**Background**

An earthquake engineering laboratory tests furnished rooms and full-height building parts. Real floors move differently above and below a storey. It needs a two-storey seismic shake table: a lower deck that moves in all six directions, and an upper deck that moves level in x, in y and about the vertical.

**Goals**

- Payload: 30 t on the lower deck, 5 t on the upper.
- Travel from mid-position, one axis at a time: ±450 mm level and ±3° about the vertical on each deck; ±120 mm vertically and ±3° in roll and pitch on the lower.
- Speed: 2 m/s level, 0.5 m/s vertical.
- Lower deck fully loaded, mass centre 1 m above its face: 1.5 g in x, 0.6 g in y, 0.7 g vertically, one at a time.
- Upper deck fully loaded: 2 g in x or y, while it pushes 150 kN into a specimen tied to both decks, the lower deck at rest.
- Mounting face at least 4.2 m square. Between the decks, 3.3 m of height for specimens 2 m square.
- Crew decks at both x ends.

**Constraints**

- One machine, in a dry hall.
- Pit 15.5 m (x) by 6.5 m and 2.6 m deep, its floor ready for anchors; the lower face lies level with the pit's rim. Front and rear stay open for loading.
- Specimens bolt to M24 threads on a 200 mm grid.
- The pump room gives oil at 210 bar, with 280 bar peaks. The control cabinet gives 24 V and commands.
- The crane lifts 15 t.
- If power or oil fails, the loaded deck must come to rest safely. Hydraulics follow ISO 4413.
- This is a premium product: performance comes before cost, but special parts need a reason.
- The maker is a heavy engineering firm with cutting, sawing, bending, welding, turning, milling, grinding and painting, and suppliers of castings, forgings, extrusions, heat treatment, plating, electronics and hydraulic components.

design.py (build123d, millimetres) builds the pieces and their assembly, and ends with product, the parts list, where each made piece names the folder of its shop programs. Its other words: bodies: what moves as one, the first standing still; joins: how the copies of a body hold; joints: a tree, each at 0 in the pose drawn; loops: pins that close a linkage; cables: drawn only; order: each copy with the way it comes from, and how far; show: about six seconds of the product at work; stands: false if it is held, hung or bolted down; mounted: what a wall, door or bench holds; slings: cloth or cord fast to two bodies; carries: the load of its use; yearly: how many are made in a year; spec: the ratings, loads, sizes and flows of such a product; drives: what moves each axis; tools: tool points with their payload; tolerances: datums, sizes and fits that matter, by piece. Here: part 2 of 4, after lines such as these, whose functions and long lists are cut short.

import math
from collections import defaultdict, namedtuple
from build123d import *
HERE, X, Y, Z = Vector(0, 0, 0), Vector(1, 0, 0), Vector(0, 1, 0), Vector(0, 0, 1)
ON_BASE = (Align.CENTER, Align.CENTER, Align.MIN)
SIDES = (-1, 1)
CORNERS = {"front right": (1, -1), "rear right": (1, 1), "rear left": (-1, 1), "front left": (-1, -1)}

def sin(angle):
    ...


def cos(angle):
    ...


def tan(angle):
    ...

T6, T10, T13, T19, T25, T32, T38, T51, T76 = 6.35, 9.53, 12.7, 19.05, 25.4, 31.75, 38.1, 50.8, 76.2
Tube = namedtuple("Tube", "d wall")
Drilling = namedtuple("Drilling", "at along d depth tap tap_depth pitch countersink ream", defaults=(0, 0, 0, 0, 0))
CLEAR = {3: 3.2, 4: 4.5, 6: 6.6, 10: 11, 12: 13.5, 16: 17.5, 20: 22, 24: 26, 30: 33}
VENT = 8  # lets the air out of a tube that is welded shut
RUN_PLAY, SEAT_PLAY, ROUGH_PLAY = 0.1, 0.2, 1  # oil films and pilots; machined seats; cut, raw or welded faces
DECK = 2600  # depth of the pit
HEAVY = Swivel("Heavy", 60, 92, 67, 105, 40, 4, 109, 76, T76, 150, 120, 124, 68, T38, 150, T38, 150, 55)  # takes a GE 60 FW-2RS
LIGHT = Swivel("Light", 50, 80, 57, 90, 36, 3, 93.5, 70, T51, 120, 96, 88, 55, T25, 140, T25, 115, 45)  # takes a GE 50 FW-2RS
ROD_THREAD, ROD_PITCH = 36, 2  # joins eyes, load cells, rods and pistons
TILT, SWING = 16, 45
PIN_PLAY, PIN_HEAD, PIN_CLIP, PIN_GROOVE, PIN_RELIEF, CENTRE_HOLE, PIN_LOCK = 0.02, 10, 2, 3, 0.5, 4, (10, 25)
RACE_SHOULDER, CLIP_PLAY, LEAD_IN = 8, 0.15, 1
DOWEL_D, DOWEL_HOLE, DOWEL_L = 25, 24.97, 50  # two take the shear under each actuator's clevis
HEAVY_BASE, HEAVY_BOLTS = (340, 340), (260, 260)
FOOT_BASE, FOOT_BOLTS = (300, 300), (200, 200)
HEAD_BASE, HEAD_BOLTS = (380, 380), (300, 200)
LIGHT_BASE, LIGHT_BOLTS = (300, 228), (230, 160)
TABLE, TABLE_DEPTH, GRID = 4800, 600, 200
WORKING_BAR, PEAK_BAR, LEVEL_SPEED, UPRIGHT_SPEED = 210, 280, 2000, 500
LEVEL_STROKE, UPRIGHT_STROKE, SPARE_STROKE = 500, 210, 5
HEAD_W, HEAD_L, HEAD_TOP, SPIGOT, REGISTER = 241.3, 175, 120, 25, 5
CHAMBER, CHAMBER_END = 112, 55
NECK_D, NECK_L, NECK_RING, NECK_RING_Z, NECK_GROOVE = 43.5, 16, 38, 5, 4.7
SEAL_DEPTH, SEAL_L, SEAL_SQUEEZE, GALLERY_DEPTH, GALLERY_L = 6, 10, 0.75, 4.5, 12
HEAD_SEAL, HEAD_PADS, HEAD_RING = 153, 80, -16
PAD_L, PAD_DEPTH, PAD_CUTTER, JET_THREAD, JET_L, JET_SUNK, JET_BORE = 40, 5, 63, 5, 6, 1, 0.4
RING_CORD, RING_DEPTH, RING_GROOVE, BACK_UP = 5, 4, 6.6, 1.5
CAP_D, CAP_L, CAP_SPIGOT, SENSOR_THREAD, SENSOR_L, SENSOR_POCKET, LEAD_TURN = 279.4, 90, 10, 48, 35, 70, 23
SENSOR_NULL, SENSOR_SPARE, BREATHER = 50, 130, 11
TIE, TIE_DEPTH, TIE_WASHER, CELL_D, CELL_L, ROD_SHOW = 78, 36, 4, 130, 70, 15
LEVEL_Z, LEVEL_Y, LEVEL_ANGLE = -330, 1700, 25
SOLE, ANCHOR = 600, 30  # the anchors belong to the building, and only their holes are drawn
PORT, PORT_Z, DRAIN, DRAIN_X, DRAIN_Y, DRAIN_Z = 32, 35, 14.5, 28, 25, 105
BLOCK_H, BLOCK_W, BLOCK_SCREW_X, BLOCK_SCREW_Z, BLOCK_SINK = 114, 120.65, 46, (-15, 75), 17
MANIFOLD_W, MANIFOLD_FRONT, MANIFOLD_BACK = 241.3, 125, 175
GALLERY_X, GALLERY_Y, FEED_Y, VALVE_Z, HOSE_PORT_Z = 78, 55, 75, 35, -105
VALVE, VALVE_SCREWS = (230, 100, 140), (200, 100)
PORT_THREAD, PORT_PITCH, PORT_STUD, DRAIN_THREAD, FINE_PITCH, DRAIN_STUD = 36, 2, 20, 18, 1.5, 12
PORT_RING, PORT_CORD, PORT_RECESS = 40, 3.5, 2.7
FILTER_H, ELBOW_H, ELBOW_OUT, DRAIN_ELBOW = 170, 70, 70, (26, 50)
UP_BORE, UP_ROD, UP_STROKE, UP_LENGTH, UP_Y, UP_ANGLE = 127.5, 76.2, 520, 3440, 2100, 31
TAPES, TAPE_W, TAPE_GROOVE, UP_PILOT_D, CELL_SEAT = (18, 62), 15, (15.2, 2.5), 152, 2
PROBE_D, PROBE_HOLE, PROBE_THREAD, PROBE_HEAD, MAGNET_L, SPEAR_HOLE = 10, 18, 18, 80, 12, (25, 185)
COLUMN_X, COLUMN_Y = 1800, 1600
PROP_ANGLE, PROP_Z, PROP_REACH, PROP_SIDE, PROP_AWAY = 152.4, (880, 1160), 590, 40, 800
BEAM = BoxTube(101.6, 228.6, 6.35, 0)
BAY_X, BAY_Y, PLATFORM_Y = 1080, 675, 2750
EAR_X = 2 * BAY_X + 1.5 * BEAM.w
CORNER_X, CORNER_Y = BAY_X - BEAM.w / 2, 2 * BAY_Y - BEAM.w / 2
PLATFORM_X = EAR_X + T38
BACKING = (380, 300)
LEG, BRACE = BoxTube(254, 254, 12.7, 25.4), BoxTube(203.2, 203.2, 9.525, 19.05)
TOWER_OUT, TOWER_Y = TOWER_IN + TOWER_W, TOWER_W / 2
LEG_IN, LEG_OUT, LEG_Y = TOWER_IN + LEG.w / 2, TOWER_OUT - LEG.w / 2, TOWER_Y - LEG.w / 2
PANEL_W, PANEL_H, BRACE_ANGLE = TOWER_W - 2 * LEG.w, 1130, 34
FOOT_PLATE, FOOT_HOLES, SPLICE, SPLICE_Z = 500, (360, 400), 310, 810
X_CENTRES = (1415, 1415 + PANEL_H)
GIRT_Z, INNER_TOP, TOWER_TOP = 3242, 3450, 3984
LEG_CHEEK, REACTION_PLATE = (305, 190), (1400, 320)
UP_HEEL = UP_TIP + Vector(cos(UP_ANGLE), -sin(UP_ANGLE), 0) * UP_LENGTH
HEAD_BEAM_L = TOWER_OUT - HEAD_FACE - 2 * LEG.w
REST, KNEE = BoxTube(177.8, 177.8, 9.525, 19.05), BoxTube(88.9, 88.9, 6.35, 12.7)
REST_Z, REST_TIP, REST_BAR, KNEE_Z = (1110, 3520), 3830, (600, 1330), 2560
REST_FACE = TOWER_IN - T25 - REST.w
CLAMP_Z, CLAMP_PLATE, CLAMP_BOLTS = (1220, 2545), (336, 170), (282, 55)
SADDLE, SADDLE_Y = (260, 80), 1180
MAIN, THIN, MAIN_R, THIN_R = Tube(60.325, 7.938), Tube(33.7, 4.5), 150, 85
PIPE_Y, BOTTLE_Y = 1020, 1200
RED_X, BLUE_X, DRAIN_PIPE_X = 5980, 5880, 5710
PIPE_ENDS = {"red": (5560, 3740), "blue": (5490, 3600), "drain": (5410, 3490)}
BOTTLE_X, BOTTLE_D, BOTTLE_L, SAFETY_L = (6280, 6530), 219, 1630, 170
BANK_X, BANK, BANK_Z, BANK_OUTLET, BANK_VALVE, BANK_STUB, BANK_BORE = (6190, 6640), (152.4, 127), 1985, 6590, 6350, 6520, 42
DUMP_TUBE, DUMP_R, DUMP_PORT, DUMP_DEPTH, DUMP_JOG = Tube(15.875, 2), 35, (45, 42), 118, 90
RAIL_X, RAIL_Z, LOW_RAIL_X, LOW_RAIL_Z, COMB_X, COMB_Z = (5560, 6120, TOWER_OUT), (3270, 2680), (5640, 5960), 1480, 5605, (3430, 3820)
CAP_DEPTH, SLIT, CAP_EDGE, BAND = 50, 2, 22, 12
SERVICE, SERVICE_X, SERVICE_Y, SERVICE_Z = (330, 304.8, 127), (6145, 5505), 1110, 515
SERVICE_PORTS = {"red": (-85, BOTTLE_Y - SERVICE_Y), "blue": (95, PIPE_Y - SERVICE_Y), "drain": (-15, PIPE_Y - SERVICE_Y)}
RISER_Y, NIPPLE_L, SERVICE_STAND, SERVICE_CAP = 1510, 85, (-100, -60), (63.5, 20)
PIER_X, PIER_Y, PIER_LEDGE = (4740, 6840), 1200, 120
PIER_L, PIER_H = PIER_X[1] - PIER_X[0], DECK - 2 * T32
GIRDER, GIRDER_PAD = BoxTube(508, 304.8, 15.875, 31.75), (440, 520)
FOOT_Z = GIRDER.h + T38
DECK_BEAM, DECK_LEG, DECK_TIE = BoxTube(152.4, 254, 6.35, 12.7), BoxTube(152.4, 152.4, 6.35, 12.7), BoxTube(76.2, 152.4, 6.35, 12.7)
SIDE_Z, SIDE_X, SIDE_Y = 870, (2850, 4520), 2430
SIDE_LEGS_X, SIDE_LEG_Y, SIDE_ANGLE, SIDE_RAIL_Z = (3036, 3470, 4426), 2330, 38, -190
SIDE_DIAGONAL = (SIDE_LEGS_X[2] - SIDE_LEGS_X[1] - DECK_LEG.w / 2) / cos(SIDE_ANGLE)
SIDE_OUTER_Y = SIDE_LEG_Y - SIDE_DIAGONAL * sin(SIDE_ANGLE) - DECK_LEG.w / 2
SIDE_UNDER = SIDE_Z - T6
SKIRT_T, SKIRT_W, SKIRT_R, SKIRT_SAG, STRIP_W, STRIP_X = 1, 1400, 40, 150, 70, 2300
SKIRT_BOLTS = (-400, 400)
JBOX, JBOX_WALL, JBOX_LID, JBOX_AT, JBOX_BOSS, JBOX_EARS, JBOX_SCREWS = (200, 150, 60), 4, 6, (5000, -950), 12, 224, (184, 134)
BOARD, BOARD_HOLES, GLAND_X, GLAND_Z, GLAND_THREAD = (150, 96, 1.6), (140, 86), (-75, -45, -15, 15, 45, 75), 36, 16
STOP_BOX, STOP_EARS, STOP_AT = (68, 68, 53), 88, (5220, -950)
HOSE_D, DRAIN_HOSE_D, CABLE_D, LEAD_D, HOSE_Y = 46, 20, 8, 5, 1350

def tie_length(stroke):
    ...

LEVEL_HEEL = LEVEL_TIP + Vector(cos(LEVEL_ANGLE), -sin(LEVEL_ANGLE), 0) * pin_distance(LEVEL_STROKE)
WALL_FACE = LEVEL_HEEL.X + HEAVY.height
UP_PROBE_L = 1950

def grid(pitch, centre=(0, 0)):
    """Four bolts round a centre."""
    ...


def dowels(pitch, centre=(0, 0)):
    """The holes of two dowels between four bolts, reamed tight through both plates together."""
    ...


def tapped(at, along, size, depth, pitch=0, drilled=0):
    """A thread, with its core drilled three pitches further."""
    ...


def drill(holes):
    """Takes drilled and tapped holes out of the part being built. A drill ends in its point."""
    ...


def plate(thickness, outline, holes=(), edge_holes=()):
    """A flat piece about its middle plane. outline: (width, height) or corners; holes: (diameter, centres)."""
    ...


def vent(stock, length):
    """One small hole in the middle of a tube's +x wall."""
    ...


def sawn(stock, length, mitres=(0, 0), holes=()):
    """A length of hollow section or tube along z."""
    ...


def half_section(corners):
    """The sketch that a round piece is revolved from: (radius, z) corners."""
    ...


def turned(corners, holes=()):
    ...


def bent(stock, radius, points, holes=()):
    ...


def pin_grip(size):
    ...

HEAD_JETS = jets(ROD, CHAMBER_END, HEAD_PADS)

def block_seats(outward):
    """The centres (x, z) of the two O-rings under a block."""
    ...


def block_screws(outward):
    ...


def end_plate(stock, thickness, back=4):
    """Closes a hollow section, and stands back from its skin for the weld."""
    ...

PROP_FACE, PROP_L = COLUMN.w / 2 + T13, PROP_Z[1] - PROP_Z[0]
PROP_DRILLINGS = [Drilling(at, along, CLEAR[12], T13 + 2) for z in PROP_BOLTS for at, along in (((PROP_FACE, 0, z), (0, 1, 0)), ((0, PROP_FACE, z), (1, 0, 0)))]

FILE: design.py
def make_prop_angle():
    """Takes the column's inner corner; its six holes meet the column's threads."""
    with BuildPart() as part:
        with BuildSketch():
            Polygon((0, 0), (PROP_ANGLE, 0), (PROP_ANGLE, T13), (T13, T13), (T13, PROP_ANGLE), (0, PROP_ANGLE), align=None)
        extrude(amount=PROP_L)
        drill(PROP_DRILLINGS)
    return part.part


def make_prop_leg():
    return plate(T51, [(PROP_REACH - 150, T13), (PROP_REACH, T13), (PROP_REACH - 190, 400), (PROP_FACE + 20, PROP_Z[1] - 30), (PROP_FACE, PROP_Z[1] - 30), (PROP_FACE, PROP_Z[0] + 70), (PROP_REACH - 270, 400)])


def make_prop_foot():
    near, far = PROP_REACH - 180, PROP_REACH + 40
    return plate(T13, [(near, 0), (far, 0), (far, 130), (130, far), (0, far), (0, near), (120, near), (near, 120)], [(CLEAR[24], [(2.5 * GRID, GRID / 2), (GRID / 2, 2.5 * GRID)])])


# ---------------------------------------------------------------- upper platform

LONG_BEAM_L, CROSS_BEAM_L, EAR_BEAM_L = 2 * (PLATFORM_Y - BEAM.w), BAY_X - BEAM.w, PLATFORM_Y - BEAM.w - CORNER_Y - T6
CORNER_OUTLINE = [(CORNER_X, CORNER_Y), (PLATFORM_X, CORNER_Y), (PLATFORM_X, PLATFORM_Y), (CORNER_X, PLATFORM_Y)]


def make_platform_end_beam():
    return sawn(BEAM, 2 * EAR_X, holes=vent(BEAM, EAR_X / 2))


def make_platform_long_beam():
    return sawn(BEAM, LONG_BEAM_L, holes=vent(BEAM, LONG_BEAM_L + BAY_Y))


def make_platform_cross_beam():
    return sawn(BEAM, CROSS_BEAM_L, holes=vent(BEAM, CROSS_BEAM_L))


def make_platform_ear_beam():
    return sawn(BEAM, EAR_BEAM_L)


def make_platform_ear_cap():
    return plate(T6, (BEAM.w, BEAM.h), [(VENT, [(0, 0)])])


def make_platform_ear_pad():
    low, high = CORNER_Y - UP_Y, PLATFORM_Y - UP_Y
    return plate(T38, [(low, -BEAM.h / 2), (high, -BEAM.h / 2), (high, BEAM.h / 2), (low, BEAM.h / 2)], [(20, grid(LIGHT_BOLTS)), dowels(LIGHT_BOLTS)])


def make_platform_bottom_plate():
    return plate(T19, CORNER_OUTLINE, [(CLEAR[24], grid(HEAD_BOLTS, (COLUMN_X, COLUMN_Y)))])


def make_platform_top_plate():
    return plate(T10, CORNER_OUTLINE)


def make_platform_backing():
    return plate(T38, BACKING, [(24, grid(HEAD_BOLTS))])


# ---------------------------------------------------------------- towers and rests

STUB_L = SPLICE_Z - FOOT_Z - T38
INNER_LEG_L, OUTER_LEG_L = INNER_TOP - SPLICE_Z - T32, TOWER_TOP - SPLICE_Z - T32
HEAD_POST_L = TOWER_TOP - GIRT_Z - LEG.h / 2
BRACE_L = PANEL_W / cos(BRACE_ANGLE)
HALF_BRACE_L = BRACE_L / 2 - BRACE.w / 2 / sin(2 * BRACE_ANGLE)


def make_tower_foot():
    return plate(T38, (FOOT_PLATE, FOOT_PLATE), [(CLEAR[24], grid(FOOT_HOLES)), (60, [(0, 0)])])


def make_tower_stub():
    return sawn(LEG, STUB_L)


def make_tower_splice():
    return plate(T32, (SPLICE, SPLICE), [(60, [(0, 0)])])


def make_inner_leg():
    return sawn(LEG, INNER_LEG_L, holes=vent(LEG, 2 * (X_CENTRES[0] - SPLICE_Z)))


def make_outer_leg():
    return sawn(LEG, OUTER_LEG_L, holes=vent(LEG, 2 * (X_CENTRES[0] - SPLICE_Z)))


def make_head_post():
    return sawn(LEG, HEAD_POST_L, holes=vent(LEG, HEAD_POST_L / 2))


def make_leg_cap():
    return end_plate(LEG, T10)


def make_leg_cheek():
    return plate(T10, LEG_CHEEK)


def make_girt():
    return sawn(LEG, PANEL_W, holes=vent(LEG, PANEL_W))


def make_head_beam():
    return sawn(LEG, HEAD_BEAM_L, holes=vent(LEG, HEAD_BEAM_L))


def make_brace():
    return sawn(BRACE, BRACE_L, (BRACE_ANGLE, BRACE_ANGLE), vent(BRACE, BRACE_L / 2))


def make_half_brace():
    return sawn(BRACE, HALF_BRACE_L, (BRACE_ANGLE, 2 * BRACE_ANGLE - 90), vent(BRACE, HALF_BRACE_L))


def make_reaction_plate():
    centres = [(side * UP_HEEL.Y, 0) for side in SIDES]
    return plate(T32, REACTION_PLATE, [holes for centre in centres for holes in ((20, grid(LIGHT_BOLTS, centre)), dowels(LIGHT_BOLTS, centre))])


REST_POST_L, REST_ARM_L, REST_BAR_L = REST_Z[1] - REST_Z[0], REST_FACE - REST_TIP - REST.w, REST_BAR[1] - REST_BAR[0]
KNEE_L = (REST_Z[1] - REST.h - KNEE_Z) / sin(45)
CLAMP_CENTRES = [(side * CLAMP_BOLTS[0] / 2, row * CLAMP_BOLTS[1]) for side in SIDES for row in (-1, 0, 1)]


def make_rest_post():
    return sawn(REST, REST_POST_L)


def make_rest_cap():
    return end_plate(REST, T6)


def make_rest_arm():
    return sawn(REST, REST_ARM_L, holes=vent(REST, REST_ARM_L))


def make_rest_bar():
    return sawn(REST, REST_BAR_L, holes=vent(REST, REST_BAR_L))


def make_rest_knee():
    return sawn(KNEE, KNEE_L, (45, -45), vent(KNEE, KNEE_L))


def make_rest_saddle():
    half, high = SADDLE[0] / 2, SADDLE[1]
    return plate(T25, [(-half + 50, 0), (half - 50, 0), (half, high), (half - 30, high), (0, high / 2), (30 - half, high), (-half, high)])


def make_rest_clamp_plate():
    return plate(T25, CLAMP_PLATE, [(16, CLAMP_CENTRES)])


def make_rest_back_plate():
    return plate(T25, CLAMP_PLATE, [(CLEAR[16], CLAMP_CENTRES)])


# ---------------------------------------------------------------- pipework: x as on the tower, y from each pipe's own plane

SERVICE_TOP = SERVICE_Z + SERVICE[2] / 2
PIPE_STOCK = {"red": MAIN, "blue": MAIN, "drain": THIN}
PIPE_DOWN = {line: SERVICE_X[0] + at[0] for line, at in SERVICE_PORTS.items()}


def pipe_run(line, x, knee, foot):
    """From the tower's head, down its face and across to the service block."""
    end, top = PIPE_ENDS[line]
    return [(end, 0, top), (x, 0, top), (x, 0, knee), (PIPE_DOWN[line], 0, foot), (PIPE_DOWN[line], 0, SERVICE_TOP)]


def red_run(hand):
    (end, top), out = PIPE_ENDS["red"], hand * (BOTTLE_Y - PIPE_Y)
    return [(end, 0, top), (RED_X, 0, top), (RED_X, 0, 2480), (RED_X - 40, out, BANK_Z), (BANK_X[0], out, BANK_Z)]


def riser_run(line):
    return [(SERVICE_Y + SERVICE[1] / 2, 0, SERVICE_Z), (RISER_Y, 0, SERVICE_Z), (RISER_Y, 0, -DECK)]


BLUE_RUN, DRAIN_RUN = pipe_run("blue", BLUE_X, 1330, 1080), pipe_run("drain", DRAIN_PIPE_X, 1290, 930)
DUMP_Z, DUMP_Y, DUMP_BEND = BANK_Z + DUMP_PORT[1], BOTTLE_Y + DUMP_PORT[0], DRAIN_PIPE_X + DUMP_JOG
DUMP_RUN = [(BANK_X[0], DUMP_Y, 0), (DUMP_BEND, DUMP_Y, 0), (DUMP_BEND, PIPE_Y, 0), (DRAIN_PIPE_X + THIN.d / 2, PIPE_Y, 0)]
DRAIN_PIPE_DRILLINGS = [Drilling((DRAIN_PIPE_X + THIN.d / 2, 0, DUMP_Z), (-1, 0, 0), 10, THIN.wall + 3)]
RED_LINK_RUN = [(BANK_OUTLET, 0, BANK_Z - BANK[1] / 2), (BANK_OUTLET, 0, 1290), (PIPE_DOWN["red"], 0, 950), (PIPE_DOWN["red"], 0, SERVICE_TOP)]


def make_right_pressure_pipe():
    return bent(MAIN, MAIN_R, red_run(1))


def make_left_pressure_pipe():
    return bent(MAIN, MAIN_R, red_run(-1))


def make_pressure_link():
    return bent(MAIN, MAIN_R, RED_LINK_RUN)


def make_return_pipe():
    return bent(MAIN, MAIN_R, BLUE_RUN)


def make_drain_pipe():
    return bent(THIN, THIN_R, DRAIN_RUN, DRAIN_PIPE_DRILLINGS)


def make_dump_line():
    """Takes the bottles' oil from the dump valve to the drain, slowly enough for the rod seals on that line."""
    return bent(DUMP_TUBE, DUMP_R, DUMP_RUN)


def make_riser():
    """Goes down to the mains from the pump room."""
    return bent(MAIN, MAIN_R, riser_run("red"))


def make_drain_riser():
    return bent(THIN, THIN_R, riser_run("drain"))


def nipple_outline(pipe, hose):
    return [(pipe.d / 2, 0), (pipe.d / 2, 20), (pipe.d / 2 + 1.5, 22), (pipe.d / 2 + 1.5, 38), (hose / 2 + 4, 38), (hose / 2 + 4, NIPPLE_L - 2), (hose / 2 + 2, NIPPLE_L)]


def nipple(pipe, hose, bore):
    """Welded on a pipe or a block; the hose is swaged to it."""
    return turned([(bore / 2, 0), *nipple_outline(pipe, hose), (bore / 2, NIPPLE_L)])


def make_hose_nipple():
    return nipple(MAIN, HOSE_D, PORT)


def make_drain_nipple():
    return nipple(THIN, DRAIN_HOSE_D, DRAIN)


BANK_L = BANK_X[1] - BANK_X[0]
BANK_DRILLINGS = [
    Drilling((0, 0, 0), (1, 0, 0), BANK_BORE, BANK_OUTLET - BANK_X[0]),
    Drilling((BANK_OUTLET - BANK_X[0], 0, -BANK[1] / 2), (0, 0, 1), PORT, BANK[1] / 2),
    *[tapped((x - BANK_X[0], 0, way * BANK[1] / 2), (0, 0, -way), PORT_THREAD, PORT_STUD + 4, PORT_PITCH, BANK[1] / 2 - 4) for x, way in ((BOTTLE_X[0], 1), (BOTTLE_X[1], 1), (BANK_VALVE, -1))],
]
SERVICE_BORES = {"red": BANK_BORE, "blue": BANK_BORE, "drain": 26}
SERVICE_DRILLINGS = [
    *[Drilling((x, y, SERVICE[2] / 2), (0, 0, -1), SERVICE_BORES[line], SERVICE[2] + 2) for line, (x, y) in SERVICE_PORTS.items()],
    *[Drilling((x, SERVICE[1] / 2, 0), (0, -1, 0), SERVICE_BORES[line] - 2, SERVICE[1] / 2 - y - 4) for line, (x, y) in SERVICE_PORTS.items()],
]
BANK_STUB_L, SERVICE_STAND_L = BOTTLE_Y - BANK[0] / 2 - TOWER_Y, SERVICE_Z - SERVICE[2] / 2


def bank_drillings(hand):
    """The dump valve's outlet lies on the side away from the tower."""
    y, z = hand * DUMP_PORT[0], DUMP_PORT[1]
    return [*BANK_DRILLINGS, Drilling((0, y, z), (1, 0, 0), 12.5, DUMP_DEPTH + 6), Drilling((DUMP_DEPTH, y, -BANK[1] / 2), (0, 0, 1), 11, BANK[1] / 2 + z)]


def accumulator_block(hand):
    with BuildPart() as part:
        Box(BANK_L, *BANK, align=(Align.MIN, Align.CENTER, Align.CENTER))
        drill(bank_drillings(hand))
    return part.part


def make_right_accumulator_block():
    return accumulator_block(1)


def make_left_accumulator_block():
    return accumulator_block(-1)


def make_accumulator_stub():
    return sawn(KNEE, BANK_STUB_L, holes=vent(KNEE, BANK_STUB_L))


def make_service_block():
    """Each of its three lines comes in at the front and leaves at top and bottom."""
    with BuildPart() as part:
        Box(*SERVICE)
        drill(SERVICE_DRILLINGS)
    return part.part


def make_service_cap():
    """Welded over each top port of a block that feeds only hoses"""
    with BuildPart() as part:
        Cylinder(SERVICE_CAP[0] / 2, SERVICE_CAP[1], align=ON_BASE)
    return part.part


def make_service_stand():
    return sawn(KNEE, SERVICE_STAND_L, holes=vent(KNEE, SERVICE_STAND_L))


# A clamp is a rail and a cap with half a seat in each: its span, and its seats as (diameter, place along it)
Clamp = namedtuple("Clamp", "span seats")
PIPE_CLAMP = Clamp((DRAIN_PIPE_X - 70, RED_X + 80), [(THIN.d, DRAIN_PIPE_X), (MAIN.d, BLUE_X), (MAIN.d, RED_X)])
LOW_CLAMP = Clamp(LOW_RAIL_X, PIPE_CLAMP.seats[:2])
TOP_CLAMP = Clamp(COMB_Z, [(PIPE_STOCK[line].d, z) for line, (_, z) in PIPE_ENDS.items()])
BOTTLE_CLAMP = Clamp(RAIL_X[1:], [(BOTTLE_D, x) for x in BOTTLE_X])


def clamp_screws(clamp):
    """One at each end, and one between two bottles."""
    between = [sum(BOTTLE_X) / 2] if clamp is BOTTLE_CLAMP else []
    return [clamp.span[0] + CAP_EDGE, *between, clamp.span[1] - CAP_EDGE]


def rail_threads(clamp, y=0):
    return [tapped((x, y - SLIT, 0), (0, -1, 0), 10, 22) for x in clamp_screws(clamp)]


def cap_holes(clamp):
    return [Drilling((x, SLIT + CAP_DEPTH, 0), (0, -1, 0), CLEAR[10], CAP_DEPTH + 2) for x in clamp_screws(clamp)]


def seats(clamp, y=0):
    return [(d, [(x, y)]) for d, x in clamp.seats]


def rail(clamp, depth):
    start, end = clamp.span
    return plate(T19, [(start, -depth), (end, -depth), (end, -SLIT), (start, -SLIT)], seats(clamp), rail_threads(clamp))


def cap(clamp):
    start, end = clamp.span
    with BuildPart() as part:
        with BuildSketch():
            Polygon((start, SLIT), (end, SLIT), (end, SLIT + CAP_DEPTH), (start, SLIT + CAP_DEPTH), align=None)
            for d, x in clamp.seats:
                with Locations((x, 0)):
                    if d / 2 + BAND > CAP_DEPTH:
                        Circle(d / 2 + BAND)
                    Circle(d / 2, mode=Mode.SUBTRACT)
            Polygon((start, -BOTTLE_D), (end, -BOTTLE_D), (end, SLIT), (start, SLIT), align=None, mode=Mode.SUBTRACT)
        extrude(amount=T19 / 2, both=True)
        drill(cap_holes(clamp))
    return part.part


BOTTLE_OUT = BOTTLE_Y - PIPE_Y
RAIL_DRILLINGS = rail_threads(PIPE_CLAMP) + rail_threads(BOTTLE_CLAMP, BOTTLE_OUT)


def make_pipe_rail():
    (start, step, end), root = RAIL_X, TOWER_Y - PIPE_Y
    outline = [(start, root), (end, root), (end, BOTTLE_OUT - SLIT), (step, BOTTLE_OUT - SLIT), (step, -SLIT), (start, -SLIT)]
    return plate(T19, outline, seats(PIPE_CLAMP) + seats(BOTTLE_CLAMP, BOTTLE_OUT), RAIL_DRILLINGS)


def make_low_rail():
    return rail(LOW_CLAMP, PIPE_Y - LEG_Y - BRACE.h / 2)


def make_top_rail():
    return rail(TOP_CLAMP, PIPE_Y - TOWER_Y)


def make_pipe_cap():
    return cap(PIPE_CLAMP)


def make_low_cap():
    return cap(LOW_CLAMP)


def make_top_cap():
    return cap(TOP_CLAMP)


def make_bottle_band():
    return cap(BOTTLE_CLAMP)


# ---------------------------------------------------------------- piers

PIER_INSIDE = PIER_Y - T19
PIER_WEB_L = PIER_X[1] - T19 - WALL_FACE - T38
PIER_MIDDLE = (PIER_X[0] + PIER_X[1]) / 2


def make_pier_base():
    width = PIER_Y + PIER_LEDGE
    anchors = [(k * 150, PIER_Y + 50) for k in range(-7, 8)]
    half = PIER_L / 2 + PIER_LEDGE
    return plate(T32, [(-half, 0), (half, 0), (half, width), (-half, width)], [(CLEAR[ANCHOR], anchors)])


def make_pier_top():
    return plate(T32, (PIER_L, PIER_Y))


PIER_SIDE = [(PIER_X[0], T32 - DECK), (PIER_MIDDLE, T32 - DECK), (PIER_MIDDLE, -T32), (PIER_X[0], -T32)]  # x as on the pier, y from the table's face
PIER_SIDE_HOLES = [(size, [(x + side * pitch / 2, y) for side in SIDES]) for size, (x, y), pitch in ((6, JBOX_AT, JBOX_EARS), (4, STOP_AT, STOP_EARS))]


def make_pier_front_side():
    """The thicker one: its free edge stands under the tower's inner leg."""
    return plate(T25, PIER_SIDE, PIER_SIDE_HOLES)


def make_pier_rear_side():
    return plate(T19, PIER_SIDE)


def make_pier_wall():
    """Takes the level actuators. y from the table's face."""
    heel = (LEVEL_HEEL.Y, LEVEL_Z)
    return plate(T38, [(0, T32 - DECK), (PIER_INSIDE, T32 - DECK), (PIER_INSIDE, -T32), (0, -T32)], [(24, grid(HEAVY_BOLTS, heel)), dowels(HEAVY_BOLTS, heel)])


def make_pier_back():
    return plate(T19, (PIER_INSIDE, PIER_H), [(500, [(150, -500)])])


def make_pier_web():
    return plate(T19, (PIER_WEB_L, PIER_H), [(450, [(0, -500)])])


def make_girder():
    return sawn(GIRDER, 2 * (PIER_Y - T13), holes=vent(GIRDER, 2 * PIER_Y))


def make_girder_cap():
    return end_plate(GIRDER, T13)


def make_girder_pad():
    return plate(T38, GIRDER_PAD, [(24, grid(FOOT_HOLES))])


# ---------------------------------------------------------------- side decks and skirts

SIDE_LEG_L = DECK + SIDE_UNDER - T25
SIDE_INNER_L, SIDE_OUTER_L = 2 * SIDE_LEG_Y - DECK_LEG.w, 2 * SIDE_OUTER_Y - DECK_LEG.w
SIDE_CROSS_L, SIDE_SHORT_L = SIDE_LEGS_X[2] - SIDE_LEGS_X[0] - DECK_LEG.w, SIDE_LEGS_X[1] - SIDE_LEGS_X[0] - DECK_LEG.w
FASCIA_Z = SIDE_UNDER - DECK_BEAM.h
SKIRT_Y = (-SKIRT_W, 0, SKIRT_W)
HEM_BOLTS = [y + b for y in SKIRT_Y for b in SKIRT_BOLTS]
FASCIA_DRILLINGS = [tapped((0, -DECK_BEAM.h / 2, SIDE_INNER_L / 2 + y), (0, 1, 0), 6, DECK_BEAM.wall + 4, drilled=DECK_BEAM.wall + 8) for y in HEM_BOLTS]


def make_side_deck_leg():
    return sawn(DECK_LEG, SIDE_LEG_L, holes=vent(DECK_LEG, SIDE_LEG_L))


def make_side_deck_foot():
    return plate(T25, (300, 300), [(CLEAR[24], grid((220, 220)))])


def make_side_deck_fascia():
    return sawn(DECK_BEAM, SIDE_INNER_L, holes=FASCIA_DRILLINGS + vent(DECK_BEAM, SIDE_INNER_L + SKIRT_W))


def make_side_deck_beam():
    return sawn(DECK_BEAM, SIDE_OUTER_L, holes=vent(DECK_BEAM, SIDE_OUTER_L))


def make_side_deck_joist():
    return sawn(DECK_TIE, SIDE_CROSS_L, holes=vent(DECK_TIE, SIDE_CROSS_L))


def make_side_deck_rail():
    return sawn(DECK_LEG, SIDE_SHORT_L, holes=vent(DECK_LEG, SIDE_SHORT_L))


def make_side_deck_diagonal():
    return sawn(DECK_TIE, SIDE_DIAGONAL, (SIDE_ANGLE, SIDE_ANGLE - 90), vent(DECK_TIE, SIDE_DIAGONAL))


def make_side_deck_plate():
    return plate(T6, [(SIDE_X[0], 0), (SIDE_X[1], 0), (SIDE_X[1], SIDE_Y / 2), (SIDE_X[0], SIDE_Y / 2)])


def make_side_deck_end_plate():
    clip = SIDE_LEGS_X[1] + DECK_LEG.w / 2 + 10
    return plate(T6, [(SIDE_X[0], SIDE_Y / 2), (SIDE_X[1], SIDE_Y / 2), (SIDE_X[1], SIDE_Y - (SIDE_X[1] - clip) * tan(SIDE_ANGLE)), (clip, SIDE_Y), (SIDE_X[0], SIDE_Y)])


# The middle of the cloth, as (x, z): on the table, sagging into the gap, and up under the side deck
SKIRT_RUN = [
    (STRIP_X - STRIP_W / 2, SKIRT_T / 2),
    (TABLE / 2 + 30, SKIRT_T / 2),
    (TABLE / 2 + 30 + SKIRT_SAG, SKIRT_T / 2 - SKIRT_SAG),
    (SIDE_LEGS_X[0] - STRIP_W / 2 - SKIRT_R - 15, SKIRT_T / 2 - SKIRT_SAG),
    (SIDE_LEGS_X[0] - STRIP_W / 2 - SKIRT_R - 15, FASCIA_Z - SKIRT_T / 2),
    (SIDE_LEGS_X[0] + STRIP_W / 2, FASCIA_Z - SKIRT_T / 2),
]
STRIP_BOLTS = [b + GRID / 2 for b in SKIRT_BOLTS]


def make_skirt():
    """Coated cloth that keeps things out of the gap, slack enough for any one axis's whole travel."""
    with BuildPart() as part:
        with BuildLine() as run:
            FilletPolyline(*[(x, -SKIRT_W / 2 + 1, z) for x, z in SKIRT_RUN], radius=SKIRT_R)
        with BuildSketch(Plane((SKIRT_RUN[0][0], 0, SKIRT_T / 2), x_dir=Y, z_dir=X)):
            Rectangle(SKIRT_W - 2, SKIRT_T)
        sweep(path=run.line)
        with Locations(*[(STRIP_X, y, 0) for y in STRIP_BOLTS]):
            Cylinder(CLEAR[24] / 2, 10, mode=Mode.SUBTRACT)
        with Locations(*[(SIDE_LEGS_X[0], y, FASCIA_Z) for y in SKIRT_BOLTS]):
            Cylinder(CLEAR[6] / 2, 10, mode=Mode.SUBTRACT)
    return part.part


def make_skirt_strip():
    return plate(T6, (STRIP_W, SKIRT_W - 2), [(CLEAR[24], [(0, y) for y in STRIP_BOLTS])])


def make_hem_strip():
    return plate(T6, (STRIP_W, SKIRT_W - 2), [(CLEAR[6], [(0, y) for y in SKIRT_BOLTS])])


def make_valve_driver_board():
    with BuildPart() as part:
        with BuildSketch():
            Rectangle(*BOARD[:2])
            with Locations(*grid(BOARD_HOLES)):
                Circle(CLEAR[3] / 2, mode=Mode.SUBTRACT)
        extrude(amount=BOARD[2])
    return part.part


# ---------------------------------------------------------------- bought parts

SHAFT_CLIPS = {50: (6.9, 5.1, 2.5, 5, 6.3), 60: (7.4, 5.8, 2.5, 5, 6.3)}  # DIN 471: lug height, back, plier holes, lug width, gap
BORE_CLIPS = {90: (8.6, 7.6, 3.5, 12), 105: (9.2, 8.7, 3.5, 12)}  # DIN 472: lug height, back, plier holes, gap
HEX_BOLT = {6: (10, 4), 16: (24, 10), 20: (30, 12.5), 24: (36, 15)}
CAP_SCREW = {3: (5.5, 2.5), 4: (7, 3), 6: (10, 5), 10: (16, 8), 12: (18, 10), 16: (24, 14)}


def hexagon(across, start, height):
    with BuildSketch(Plane.XY.offset(start), mode=Mode.PRIVATE) as sketch:
        RegularPolygon(across / 2, 6, major_radius=False)
    extrude(sketch.sketch, height)


def make_hex_bolt(size, length):
    with BuildPart() as part:
        hexagon(HEX_BOLT[size][0], 0, HEX_BOLT[size][1])
        Cylinder(size / 2, length, align=(Align.CENTER, Align.CENTER, Align.MAX))
    return part.part


def make_cap_screw(size, length):
    head, key = CAP_SCREW[size]
    with BuildPart() as part:
        Cylinder(head / 2, size, align=ON_BASE)
        Cylinder(size / 2, length, align=(Align.CENTER, Align.CENTER, Align.MAX))
        with BuildSketch(Plane.XY.offset(size)):
            RegularPolygon(key / 2, 6, major_radius=False)
        extrude(amount=-0.55 * size, mode=Mode.SUBTRACT)
    return part.part


def make_set_screw():
    d, length = PIN_LOCK
    with BuildPart() as part:
        revolve(half_section([(0, -length), (d / 2 - 0.6, -length), (d / 2, 0.6 - length), (d / 2, 0), (0, 0)]), Axis.Z)
        with BuildSketch():
            RegularPolygon(d / 4, 6, major_radius=False)
        extrude(amount=-0.975 * d, mode=Mode.SUBTRACT)
    return part.part


def make_tie_rod(stroke):
    return turned([(0, -tie_length(stroke)), (12, -tie_length(stroke)), (12, 0), (0, 0)])


def make_tie_nut():
    with BuildPart() as part:
        hexagon(36, 0, 21.5)
        Cylinder(12, 21.5, align=ON_BASE, mode=Mode.SUBTRACT)
    return part.part


def make_tie_washer():
    return sawn(Tube(44, 9.5), TIE_WASHER)


def make_dowel():
    """Its thread is for the puller."""
    r = DOWEL_D / 2
    return turned([(0, 0), (r - LEAD_IN, 0), (r, 4), (r, DOWEL_L - LEAD_IN), (r - LEAD_IN, DOWEL_L), (8, DOWEL_L), (8, DOWEL_L - 24), (0, DOWEL_L - 24)])


def make_pad_jet():
    with BuildPart() as part:
        Cylinder(JET_THREAD / 2, JET_L, align=(Align.CENTER, Align.CENTER, Align.MAX))
        Cylinder(JET_BORE / 2, 2 * JET_L, mode=Mode.SUBTRACT)
        with BuildSketch():
            RegularPolygon(JET_THREAD / 4, 6, major_radius=False)
        extrude(amount=-JET_L / 2, mode=Mode.SUBTRACT)
    return part.part


def make_guide_tape():
    return sawn(Tube(UP_BORE - RUN_PLAY, TAPE_GROOVE[1] - RUN_PLAY / 2), TAPE_W)


def make_bearing_race(size):
    with BuildPart() as part:
        Cylinder(size.race / 2, size.race_w)
        Sphere(size.ball / 2 + 0.05, mode=Mode.SUBTRACT)
    return part.part


def make_bearing_ball(size):
    with BuildPart() as part:
        Sphere(size.ball / 2)
        Cylinder(size.neck / 2, size.gap - ROUGH_PLAY)
        Cylinder(size.pin / 2, size.gap, mode=Mode.SUBTRACT)
    return part.part


def make_pin_circlip(size):
    lug_h, back, hole, wide, gap = SHAFT_CLIPS[size.pin]
    inner, across = (size.pin - PIN_GROOVE) / 2, (gap + wide) / 2
    with BuildPart() as part:
        with BuildSketch() as flat:
            with Locations((0, 0.2 * back)):
                Circle(inner + 0.8 * back)
            with Locations(*[(side * across, -0.6 * inner) for side in SIDES]):
                Rectangle(wide, inner + lug_h, align=(Align.CENTER, Align.MAX))
            Circle(inner + lug_h, mode=Mode.INTERSECT)
            Circle(inner, mode=Mode.SUBTRACT)
            Rectangle(gap, inner + 2 * lug_h, align=(Align.CENTER, Align.MAX), mode=Mode.SUBTRACT)
            fillet(flat.vertices(), 0.15 * back)
            with Locations(*[(side * across, -math.sqrt((inner + lug_h - hole) ** 2 - across**2)) for side in SIDES]):
                Circle(hole / 2, mode=Mode.SUBTRACT)
        extrude(amount=PIN_CLIP)
    return part.part


def make_race_circlip(size):
    lug_h, back, hole, gap = BORE_CLIPS[size.race]
    outer = size.clip_groove / 2
    reach, across = outer - lug_h + hole, gap / 2 + hole
    turn = math.asin(across / reach)
    with BuildPart() as part:
        with BuildSketch() as flat:
            Circle(outer + back)
            with Locations((0, -0.2 * back)):
                Circle(outer - 0.8 * back, mode=Mode.SUBTRACT)
            with Locations(Rot(0, 0, math.degrees(turn))):
                with Locations((-gap / 4, -outer)):
                    Rectangle(2 * hole + gap / 2, 2 * lug_h)
            mirror(about=Plane.YZ)
            Circle(outer, mode=Mode.INTERSECT)
            Rectangle(gap, 2 * outer, align=(Align.CENTER, Align.MAX), mode=Mode.SUBTRACT)
            fillet(flat.vertices(), 0.2 * back)
            with Locations(*[(side * across, -reach * math.cos(turn)) for side in SIDES]):
                Circle(hole / 2, mode=Mode.SUBTRACT)
        extrude(amount=size.clip)
    return part.part


def make_o_ring(bore, cord):
    with BuildPart() as part:
        Torus((bore + cord) / 2, cord / 2)
    return part.part


def make_back_up_ring(bore):
    """Stands behind an O-ring, and keeps it out of the gap."""
    return sawn(Tube(bore, RING_DEPTH), BACK_UP)


def make_piston_seal(bore):
    r, inside, half = bore / 2 + SEAL_SQUEEZE, bore / 2 - RING_DEPTH, RING_GROOVE / 2 - 0.7
    return turned([(inside, -half), (r - 0.5, -half), (r, 0.8 - half), (r, half - 0.8), (r - 0.5, half), (inside, half)])


def make_rod_seal(rod_d):
    """A U-cup with its lip spread, heel at z = 0."""
    r, out, high = rod_d / 2 - SEAL_SQUEEZE, rod_d / 2 + SEAL_DEPTH, SEAL_L - 1
    return turned([(rod_d / 2 + 0.3, 0), (out - 0.2, 0), (out, high), (out - 2, high), ((r + out) / 2, high / 2), (r + 2, high), (r, high)])


def make_load_cell(size, d, length):
    with BuildPart() as part:
        Cylinder(d / 2, length, align=ON_BASE)
        chamfer(part.edges().filter_by(GeomType.CIRCLE), 6)
        with Locations((0, 0, -size.stud)):
            Cylinder(ROD_THREAD / 2, length + 2 * size.stud, align=ON_BASE)
        with Locations(Plane((0, d / 2 - 2, length / 2), z_dir=Y)):
            Cylinder(8, 18, align=ON_BASE)
    return part.part


def make_stroke_sensor(stroke):
    """Its head screws into the end cap."""
    return turned([(0, -SENSOR_L), (SENSOR_THREAD / 2, -SENSOR_L), (SENSOR_THREAD / 2, 0), (PROBE_D / 2, 0), (PROBE_D / 2, 2 * stroke + SENSOR_SPARE), (0, 2 * stroke + SENSOR_SPARE)])


def make_upper_stroke_sensor():
    with BuildPart() as part:
        hexagon(46, -15, 15)
        revolve(half_section([(0, -PROBE_HEAD), (20, -PROBE_HEAD), (20, -15), (PROBE_THREAD / 2, -15), (PROBE_THREAD / 2, 20), (PROBE_D / 2, 20), (PROBE_D / 2, UP_PROBE_L), (0, UP_PROBE_L)]), Axis.Z)
    return part.part


def make_position_magnet():
    return turned([(PROBE_D / 2 + 2, 0), (ROD_THREAD / 2, 0), (ROD_THREAD / 2, MAGNET_L), (PROBE_D / 2 + 2, MAGNET_L)])


VALVE_PLUG = (0, VALVE[1] + 60, -52)


def make_servo_valve():
    """Main stage, spool sensor, pilot stage and torque motor; it stands on y = 0."""
    width, high, long = VALVE
    with BuildPart() as part:
        with Locations((0, high / 2, 0)):
            Box(width, high, long)
        with Locations(Plane((0, high / 2, long / 2), z_dir=Z)):
            Cylinder(24, 80, align=ON_BASE)
        with Locations((0, high + 20, 0)):
            Box(90, 40, 70)
        with Locations((0, high + 60, 0)):
            Box(60, 40, 56)
        with Locations(Plane(VALVE_PLUG, z_dir=Z)):
            Cylinder(12, 26, align=ON_BASE)
        with Locations(*[Plane((x, 0, z), z_dir=Y) for x, z in grid(VALVE_SCREWS)]):
            Cylinder(CLEAR[12] / 2, high, align=ON_BASE, mode=Mode.SUBTRACT)
    return part.part


def vessel(d, length, neck):
    """A gas-loaded bottle on its port stud, with the gas valve on top."""
    r = d / 2
    with BuildPart() as part:
        with Locations((0, 0, neck)):
            Cylinder(r, length - neck, align=ON_BASE)
        fillet(part.edges().filter_by(GeomType.CIRCLE), 0.75 * r)
        revolve(half_section([(0, -PORT_STUD), (PORT_THREAD / 2, -PORT_STUD), (PORT_THREAD / 2, 0), (25, 0), (25, neck + 10), (0, neck + 10)]), Axis.Z)
        with Locations((0, 0, length - 5)):
            Cylinder(0.2 * r, 0.4 * r, align=ON_BASE)
    return part.part


def make_close_accumulator():
    return vessel(114, 320, 70)


def make_frame_accumulator():
    return vessel(BOTTLE_D, BOTTLE_L, 100)


def elbow(thread, stud_l, d, high, mouth_z, mouth_d, out):
    """A body on a port stud, with a hose tail toward +x."""
    with BuildPart() as part:
        revolve(half_section([(0, -stud_l), (thread / 2, -stud_l), (thread / 2, 0), (d / 2, 0), (d / 2, high - 3), (d / 2 - 3, high), (0, high)]), Axis.Z)
        with Locations(Plane((0, 0, mouth_z), z_dir=X)):
            Cylinder(mouth_d / 2, out, align=ON_BASE)
    return part.part


def make_pressure_filter():
    return elbow(PORT_THREAD, PORT_STUD, 76, FILTER_H, FILTER_H - 35, HOSE_D + 6, ELBOW_OUT)


def make_return_elbow():
    return elbow(PORT_THREAD, PORT_STUD, 58, ELBOW_H + 35, ELBOW_H, HOSE_D + 6, ELBOW_OUT)


def make_drain_elbow():
    return elbow(DRAIN_THREAD, DRAIN_STUD, 26, DRAIN_ELBOW[0] + 16, DRAIN_ELBOW[0], DRAIN_HOSE_D + 2, DRAIN_ELBOW[1])


def make_safety_block():
    """Shut-off cock and relief valve under a bottle."""
    with BuildPart() as part:
        revolve(half_section([(0, -PORT_STUD), (PORT_THREAD / 2, -PORT_STUD), (PORT_THREAD / 2, 0), (30, 0), (30, SAFETY_L), (PORT_THREAD / 2, SAFETY_L), (PORT_THREAD / 2, SAFETY_L - PORT_STUD - 4), (0, SAFETY_L - PORT_STUD - 4)]), Axis.Z)
        with Locations((0, 0, 90)):
            Box(80, 80, 100)
        with Locations((-45, 0, 110)):
            Box(150, 24, 14)
    return part.part


SOLENOID_L = 110

def make_dump_valve():
    with BuildPart() as part:
        Cylinder(PORT_THREAD / 2, PORT_STUD, align=(Align.CENTER, Align.CENTER, Align.MAX))
        Box(110, 110, SOLENOID_L, align=ON_BASE)
        with Locations(Plane((0, 0, SOLENOID_L - 35), z_dir=X)):
            Cylinder(26, 115, align=ON_BASE)
    return part.part


def eared_box(size, pitch, screw, thickness):
    """A solid housing with two fixing ears, in the part being built."""
    Box(*size, align=ON_BASE)
    Box(pitch + 4 * screw, 5 * screw, thickness, align=ON_BASE)
    with Locations(*[(side * pitch / 2, 0, 0) for side in SIDES]):
        Cylinder(CLEAR[screw] / 2, thickness, align=ON_BASE, mode=Mode.SUBTRACT)


def make_junction_box():
    long, wide, high = JBOX
    with BuildPart() as part:
        eared_box(JBOX, JBOX_EARS, 6, JBOX_WALL)
        with BuildSketch(Plane.XY.offset(JBOX_WALL)):
            Rectangle(long - 2 * JBOX_WALL, wide - 2 * JBOX_WALL)
            with Locations(*grid(JBOX_SCREWS)):
                Rectangle(16, 16, mode=Mode.SUBTRACT)
        extrude(amount=high, mode=Mode.SUBTRACT)
        with Locations(*[(x, y, 0) for x, y in grid(BOARD_HOLES)]):
            Cylinder(3.5, JBOX_BOSS, align=ON_BASE)
        with Locations(*[(x, y, JBOX_BOSS - 8) for x, y in grid(BOARD_HOLES)]):
            Cylinder(1.5, 8, align=ON_BASE, mode=Mode.SUBTRACT)
        with Locations(*[(x, y, high - 14) for x, y in grid(JBOX_SCREWS)]):
            Cylinder(2, 14, align=ON_BASE, mode=Mode.SUBTRACT)
        with Locations(*[Plane((x, -wide / 2, GLAND_Z), z_dir=Y) for x in GLAND_X]):
            Cylinder(GLAND_THREAD / 2, JBOX_WALL, align=ON_BASE, mode=Mode.SUBTRACT)
    return part.part


def make_junction_box_lid():
    return plate(JBOX_LID, JBOX[:2], [(CLEAR[4], grid(JBOX_SCREWS))])


def make_cable_gland():
    with BuildPart() as part:
        hexagon(19, 0, 3.5)
        revolve(half_section([(0, -8), (8, -8), (8, 0), (7.6, 0), (7.6, 5.5), (10.6, 5.5), (10.6, 19), (7.6, 25), (0, 25)]), Axis.Z)
        Cylinder(CABLE_D / 2, 60, mode=Mode.SUBTRACT)
    return part.part


def make_stop_station():
    with BuildPart() as part:
        eared_box(STOP_BOX, STOP_EARS, 4, 4)
    return part.part


def make_stop_button():
    return turned([(0, 0), (14, 0), (14, 20), (20, 20), (20, 32), (13, 39), (0, 39)])


# ---------------------------------------------------------------- where the pieces stand, and how they get there

PLACES, BODIES = defaultdict(list), defaultdict(list, frame=[])
ORDER, JOINS, JOINTS, LOOPS, DRIVES, SLINGS, CABLES, MOUNTED = [], [], [], [], [], [], [], []

# Hexagon bolts are 10.9, cap screws 12.9 and tie rods 8.8. All threads, the made ones too, go in with thread lock and are torqued.
# The studs at eyes, load cells and pistons take 1800 N m in the lower actuators and 1500 N m in the upper ones, so that no shoulder lifts under load.
HEX_BOLTS = {"Clevis bolt": (24, 70), "Tower bolt": (24, 70), "Column foot bolt": (24, 55), "Column top bolt": (24, 80), "Upper clevis bolt": (20, 55), "Rest bolt": (16, 300), "Skirt bolt, thread lock": (24, 35), "Hem bolt": (6, 16)}
CAP_SCREWS = {"Block screw": (12, 120), "Gland screw": (16, 60), "Sleeve screw": (12, 30), "Clamp screw": (10, 70), "Box screw": (6, 16), "Lid screw": (4, 16), "Board screw": (3, 8)}


def xyz(vector):
    return [round(c, 5) for c in vector]


class Unit:
    """A sub-assembly: its own axes, which may be a mirror image, the body that it moves with, and the steps that build it."""

    def __init__(self, origin, axes, body, steps, name=""):
        self.origin, self.axes, self.body, self.steps, self.name = origin, axes, body, steps, name

    def way(self, vector):
        return sum((axis * c for axis, c in zip(self.axes, vector)), HERE)

    def point(self, at):
        return self.origin + self.way(at)

    def local(self, point):
        return Vector(*[(point - self.origin).dot(axis) for axis in self.axes])

    def right_handed(self, **given):
        x, y, z = [self.way(given[axis]).normalized() if axis in given else None for axis in "xyz"]
        return y.cross(z) if x is None else x, z.cross(x) if y is None else y, x.cross(y) if z is None else z

    def shifted(self, at=HERE, body=None, **axes):
        return Unit(self.point(at), self.right_handed(**axes) if axes else self.axes, body or self.body, self.steps, self.name)

    def mirrored(self, sx, sy):
        return Unit(self.origin, (self.axes[0] * sx, self.axes[1] * sy, self.axes[2]), self.body, self.steps, self.name)

    def aside(self, name, at=HERE, body=None, **axes):
        """A group that is built on the bench first."""
        unit = self.shifted(at, body, **axes)
        unit.steps, unit.name = [], name
        return unit

    def place(self, piece, at=HERE, **axes):
        """Two of the piece's axes are given; flat pieces by x and y, which is the default."""
        x, _, z = self.right_handed(**(axes or {"x": X, "y": Y}))
        PLACES[piece].append(Plane(self.point(at), x_dir=x, z_dir=z).location)
        BODIES[self.body].append(f"{piece}-{len(PLACES[piece])}")
        return BODIES[self.body][-1]

    def step(self, copies, comes):
        """comes: the way out of its place, as one move or a list of moves."""
        step = {"put": copies}
        if isinstance(comes, list):
            step["path"] = [xyz(self.way(move)) for move in comes]
        elif comes is not None and self.steps:
            step.update({"from": xyz(self.way(comes).normalized()), "travel": round(comes.length)})
        self.steps.append(step)

    def put(self, piece, at=HERE, comes=None, weld=(), **axes):
        copy = self.place(piece, at, **axes)
        self.step([copy], comes)
        join(copy, weld)
        return copy

    def along(self, piece, at, way, comes=None, weld=()):
        """Puts a round piece, whose axis lies along one of the unit's."""
        return self.put(piece, at, comes, weld, x=Y if abs(way.X) > 0.5 else X, z=way)

    def wind(self, piece, *places):
        """Winds a tape or a spiral ring into its groove."""
        self.steps.append({"put": [self.place(piece, at) for at in places], "in_place": "wound"})

    def screws(self, piece, centres, way, reach=0):
        travel = {**HEX_BOLTS, **CAP_SCREWS}[piece][1] + 10 + reach
        self.step([self.place(piece, at, x=Y if abs(way.X) > 0.5 else X, z=way) for at in centres], way * travel)

    def fit(self, group, comes=None):
        ORDER.append({"group": group.name, "steps": group.steps})
        self.step([f"@{group.name}"], comes)

    def lead(self, at, way):
        """A point of a cable."""
        return [self.body, xyz(self.point(at)), xyz(self.way(way).normalized())]


def join(copy, others, how="weld"):
    """Welds are MIG fillets, and bevelled butts on plate edges and pipes."""
    JOINS.extend([copy, other, how] for other in others)


def cable(d, finish, *through):
    CABLES.append({"d": d, "finish": finish, "through": list(through)})


HALL = Unit(Z * DECK, (X, Y, Z), "frame", ORDER)
QUARTERS = {corner: HALL.mirrored(*signs) for corner, signs in CORNERS.items()}
HALVES = {"right": HALL.shifted(x=X, z=Z), "left": HALL.shifted(x=-X, z=Z)}


# Swivels


def fit_bearing(unit, size, eye_copy, clevis_body):
    race = unit.place(f"{size.name} bearing race")
    ball = unit.shifted(body=clevis_body).place(f"{size.name} bearing ball")
    unit.step([race, ball], Z * size.gap)
    join(race, [eye_copy], "press")
    join(unit.put(f"{size.name} race circlip", Z * size.race_w / 2, Z * size.gap / 2), [eye_copy], "snap")


def screw_on_eye(unit, name, size, at, outward, clevis_body, pin_way=Y):
    group = unit.aside(name, at, y=outward, z=pin_way)
    fit_bearing(group, size, group.put(f"{size.name} eye"), clevis_body)
    unit.fit(group, outward * (size.stud + 10))


Mount = namedtuple("Mount", "size base pitch bolt dowelled")
HEAVY_MOUNT = Mount(HEAVY, "Heavy clevis base", HEAVY_BOLTS, "Clevis bolt", True)
LIGHT_MOUNT = Mount(LIGHT, "Light clevis base", LIGHT_BOLTS, "Upper clevis bolt", True)
FOOT_MOUNT = Mount(LIGHT, "Column foot plate", FOOT_BOLTS, "Column foot bolt", False)
TOP_MOUNT = Mount(LIGHT, "Column top plate", HEAD_BOLTS, "Column top bolt", False)


def bolt_on_clevis(unit, name, mount, at, up, pin_way, comes=None, reach=0, over_eye=False):
    size, group = mount.size, unit.aside(name, at, y=up, z=pin_way)
    base = group.put(mount.base, Y * (size.base_t / 2 - size.height), x=X, z=Y)
    for side in SIDES:
        group.put(f"{size.name} lug", Z * side * (size.gap + size.lug_t) / 2, Y * 50, [base])
    unit.fit(group, up * (50 + reach) if comes is None else comes)
    seat = unit.shifted(at - up * size.height, y=up, z=pin_way)
    seat.screws(mount.bolt, [(x, size.base_t, z) for x, z in grid(mount.pitch)], Y, reach)
    if mount.dowelled:
        pins = [seat.place("Dowel", (x, -DOWEL_L / 2, z), x=X, z=Y) for x, z in dowels(mount.pitch)[1]]
        out = Y * (DOWEL_L + size.base_t + reach)
        seat.step(pins, [out, Z * 400] if over_eye else out)
        join(base, pins, "press")


def pin_swivel(unit, name, size, at, up, pin_way, other, moves=None, then=()):
    """Pins a body to the unit's clevis. moves names the side that the joint carries; without it the pin closes a loop."""
    head = Vector(at) - pin_way * (size.gap / 2 + size.lug_t)
    pin_copy = unit.along(f"{size.name} pin", head, pin_way, [pin_way * -(pin_grip(size) + 15), *then])
    join(unit.along(f"{size.name} pin circlip", head + pin_way * pin_grip(size), pin_way, [pin_way * 80, *then]), [pin_copy], "snap")
    lock = at + pin_way * (size.gap + size.lug_t) / 2 + up * ((size.pin - PIN_PLAY) / 2 + PIN_LOCK[1])
    unit.along("Set screw", lock, up, [up * 40, pin_way * 110, *then] if then else up * 40)
    where = {"type": "ball", "at": xyz(unit.point(at)), "axis": xyz(unit.way(pin_way))}
    if moves:
        on = unit.body if moves == other else other
        JOINTS.append({"name": name, "on": on, "moves": moves, **where, "range": {"tilt": [-TILT, TILT], "lean": [-TILT, TILT], "turn": [-SWING, SWING]}})
    else:
        LOOPS.append({"between": [other, unit.body], **where})


# Actuators

Actuator = namedtuple("Actuator", "name unit ports plug")
ACTUATORS, OIL_WAYS = {}, {}
PISTONS = {LEVEL_STROKE: "Level piston", UPRIGHT_STROKE: "Piston"}


def fit_valve_gear(unit, kind, top, rear_port, front_port, tails, steadies=()):
    """Manifold, transfer pipes, valve and fittings. Gives the ends of the three hoses and of the valve's cable."""
    for port, outward in ((rear_port, -1), (front_port, 1)):
        for x, z in block_seats(outward):
            unit.along("Port O-ring", (x, top + PORT_RECESS / 2, port + z), Y, Y * 20)
    gear = unit.aside(f"{unit.name} valve gear", (0, top, rear_port))
    manifold = gear.put("Manifold")
    feed = gear.put(f"{kind} feed pipe", (0, FEED_Y, MANIFOLD_FRONT), Z * 50, [manifold])
    leak = gear.put(f"{kind} leak pipe", (DRAIN_X, DRAIN_Y, MANIFOLD_FRONT), Z * 50, [manifold])
    for z in steadies:
        gear.put("Pipe steady", (0, -top, z - rear_port), Z * (front_port - z), [feed])
    gear.put("Port block", Z * (front_port - rear_port), Z * 50, [feed, leak])
    unit.fit(gear, Y * 150)
    face = unit.shifted((0, top, rear_port))
    face.screws("Block screw", [(x, BLOCK_H - BLOCK_SINK, z + shift) for shift, outward in ((0, -1), (front_port - rear_port, 1)) for x, z in block_screws(outward)], Y)
    hand = -1 if tails.X > 0.5 else 1  # the tall filter stands behind the elbow; the valve is turned to suit
    filter_at, elbow_at, drain_at = Vector(hand * GALLERY_X, BLOCK_H, HOSE_PORT_Z), Vector(-hand * GALLERY_X, BLOCK_H, HOSE_PORT_Z), Vector(DRAIN_X, DRAIN_Y, -MANIFOLD_BACK)
    face.put("Return elbow", elbow_at, Y * 40, x=tails, z=Y)
    face.put("Pressure filter", filter_at, Y * 40, x=tails, z=Y)
    face.put("Drain elbow", drain_at, Z * -30, x=Y, z=-Z)
    for side in SIDES:
        face.along("Close accumulator", (side * GALLERY_X, GALLERY_Y, -MANIFOLD_BACK), -Z, Z * -30)
    valve = face.shifted((0, BLOCK_H, VALVE_Z), y=Y, z=Z * hand)
    valve.put("Servo valve", comes=[Y * 20, Z * hand * 150])
    valve.screws("Block screw", [(x, VALVE[1], z) for x, z in grid(VALVE_SCREWS)], Y)
    OIL_WAYS[kind] = [(xyz(face.point((0, BLOCK_H - 10, z))), xyz(unit.point((0, top - 25, port)))) for z, port in ((0, rear_port), (2 * VALVE_Z, front_port))]
    ports = {
        "red": face.lead(filter_at + Y * (FILTER_H - 35) + tails * ELBOW_OUT, -tails),
        "blue": face.lead(elbow_at + Y * ELBOW_H + tails * ELBOW_OUT, -tails),
        "drain": face.lead(drain_at - Z * DRAIN_ELBOW[0] + Y * DRAIN_ELBOW[1], -Y),
    }
    return ports, [valve.lead(Vector(VALVE_PLUG) + (0, 35, -35), -Y), valve.lead(VALVE_PLUG, Z)]


def wire_sensors(unit, top, rear_port, sensor_z, skin, cell_lead):
    """The leads of the stroke sensor and of the load cell plug into the valve's body."""
    back, over, valve_z, go = rear_port - MANIFOLD_BACK, top + BLOCK_H + 12, rear_port + VALVE_Z, unit.lead
    unit.along("Cable gland", (0, skin, sensor_z), Y, Y * 20)
    cable(LEAD_D, "black rubber", go((0, -5, sensor_z + LEAD_TURN), -Z), go((0, LEAD_TURN - 5, sensor_z), Y), go((0, skin + 28, sensor_z), Y), go((0, skin + 55, sensor_z + 40), Z),
          go((0, top + 50, back - 70), Z), go((0, top + 90, back - 25), Y), go((0, over, back + 15), Z), go((0, over, valve_z - VALVE[2] / 2), Z))
    cable(LEAD_D, "black rubber", *cell_lead, go((-60, over, valve_z + VALVE[2] / 2 + 120), -Z), go((-60, over, valve_z + VALVE[2] / 2), -Z))


def add_stroke(name, unit, ram, stroke, barrel_copy, piston_copy, area, speed):
    JOINTS.append({"name": name, "type": "slide", "on": unit.body, "moves": ram.body, "at": xyz(unit.origin), "axis": xyz(unit.way(Z)), "range": [-stroke - SPARE_STROKE, stroke + SPARE_STROKE]})
    DRIVES.append({"joint": name, "by": [barrel_copy, piston_copy], "rated": round(area * WORKING_BAR / 10, -3), "peak": round(area * PEAK_BAR / 10, -3), "speed": speed})


def fit_jets(unit, holes, travel):
    inward = Vector(holes[0].along)
    unit.step([unit.place("Pad jet", Vector(hole.at) + inward * JET_SUNK, x=X, z=-inward) for hole in holes], inward * -travel)


def screw_on_rod(rods, piece, size, shoulder, way):
    rods.put("Rod O-ring", way * (shoulder + NECK_RING_Z + NECK_GROOVE / 2), way * (NECK_L + size.stud))
    rods.along(piece, way * shoulder, way, way * (NECK_L + size.stud + 10))


def fit_head(unit, name, z, outward, comes):
    head = unit.aside(name, Z * z, y=Y, z=Z * outward)
    head.put("Bearing head")
    fit_jets(head, HEAD_JETS, CHAMBER_END + SPIGOT + 10)
    head.wind("Barrel back-up ring", Z * (HEAD_RING + RING_GROOVE))
    head.put("Barrel O-ring", Z * (HEAD_RING + RING_GROOVE / 2), Z * -30)
    head.along("Heavy rod seal", Z * (HEAD_SEAL + SEAL_L - 0.5), -Z, Z * 40)
    unit.fit(head, comes)
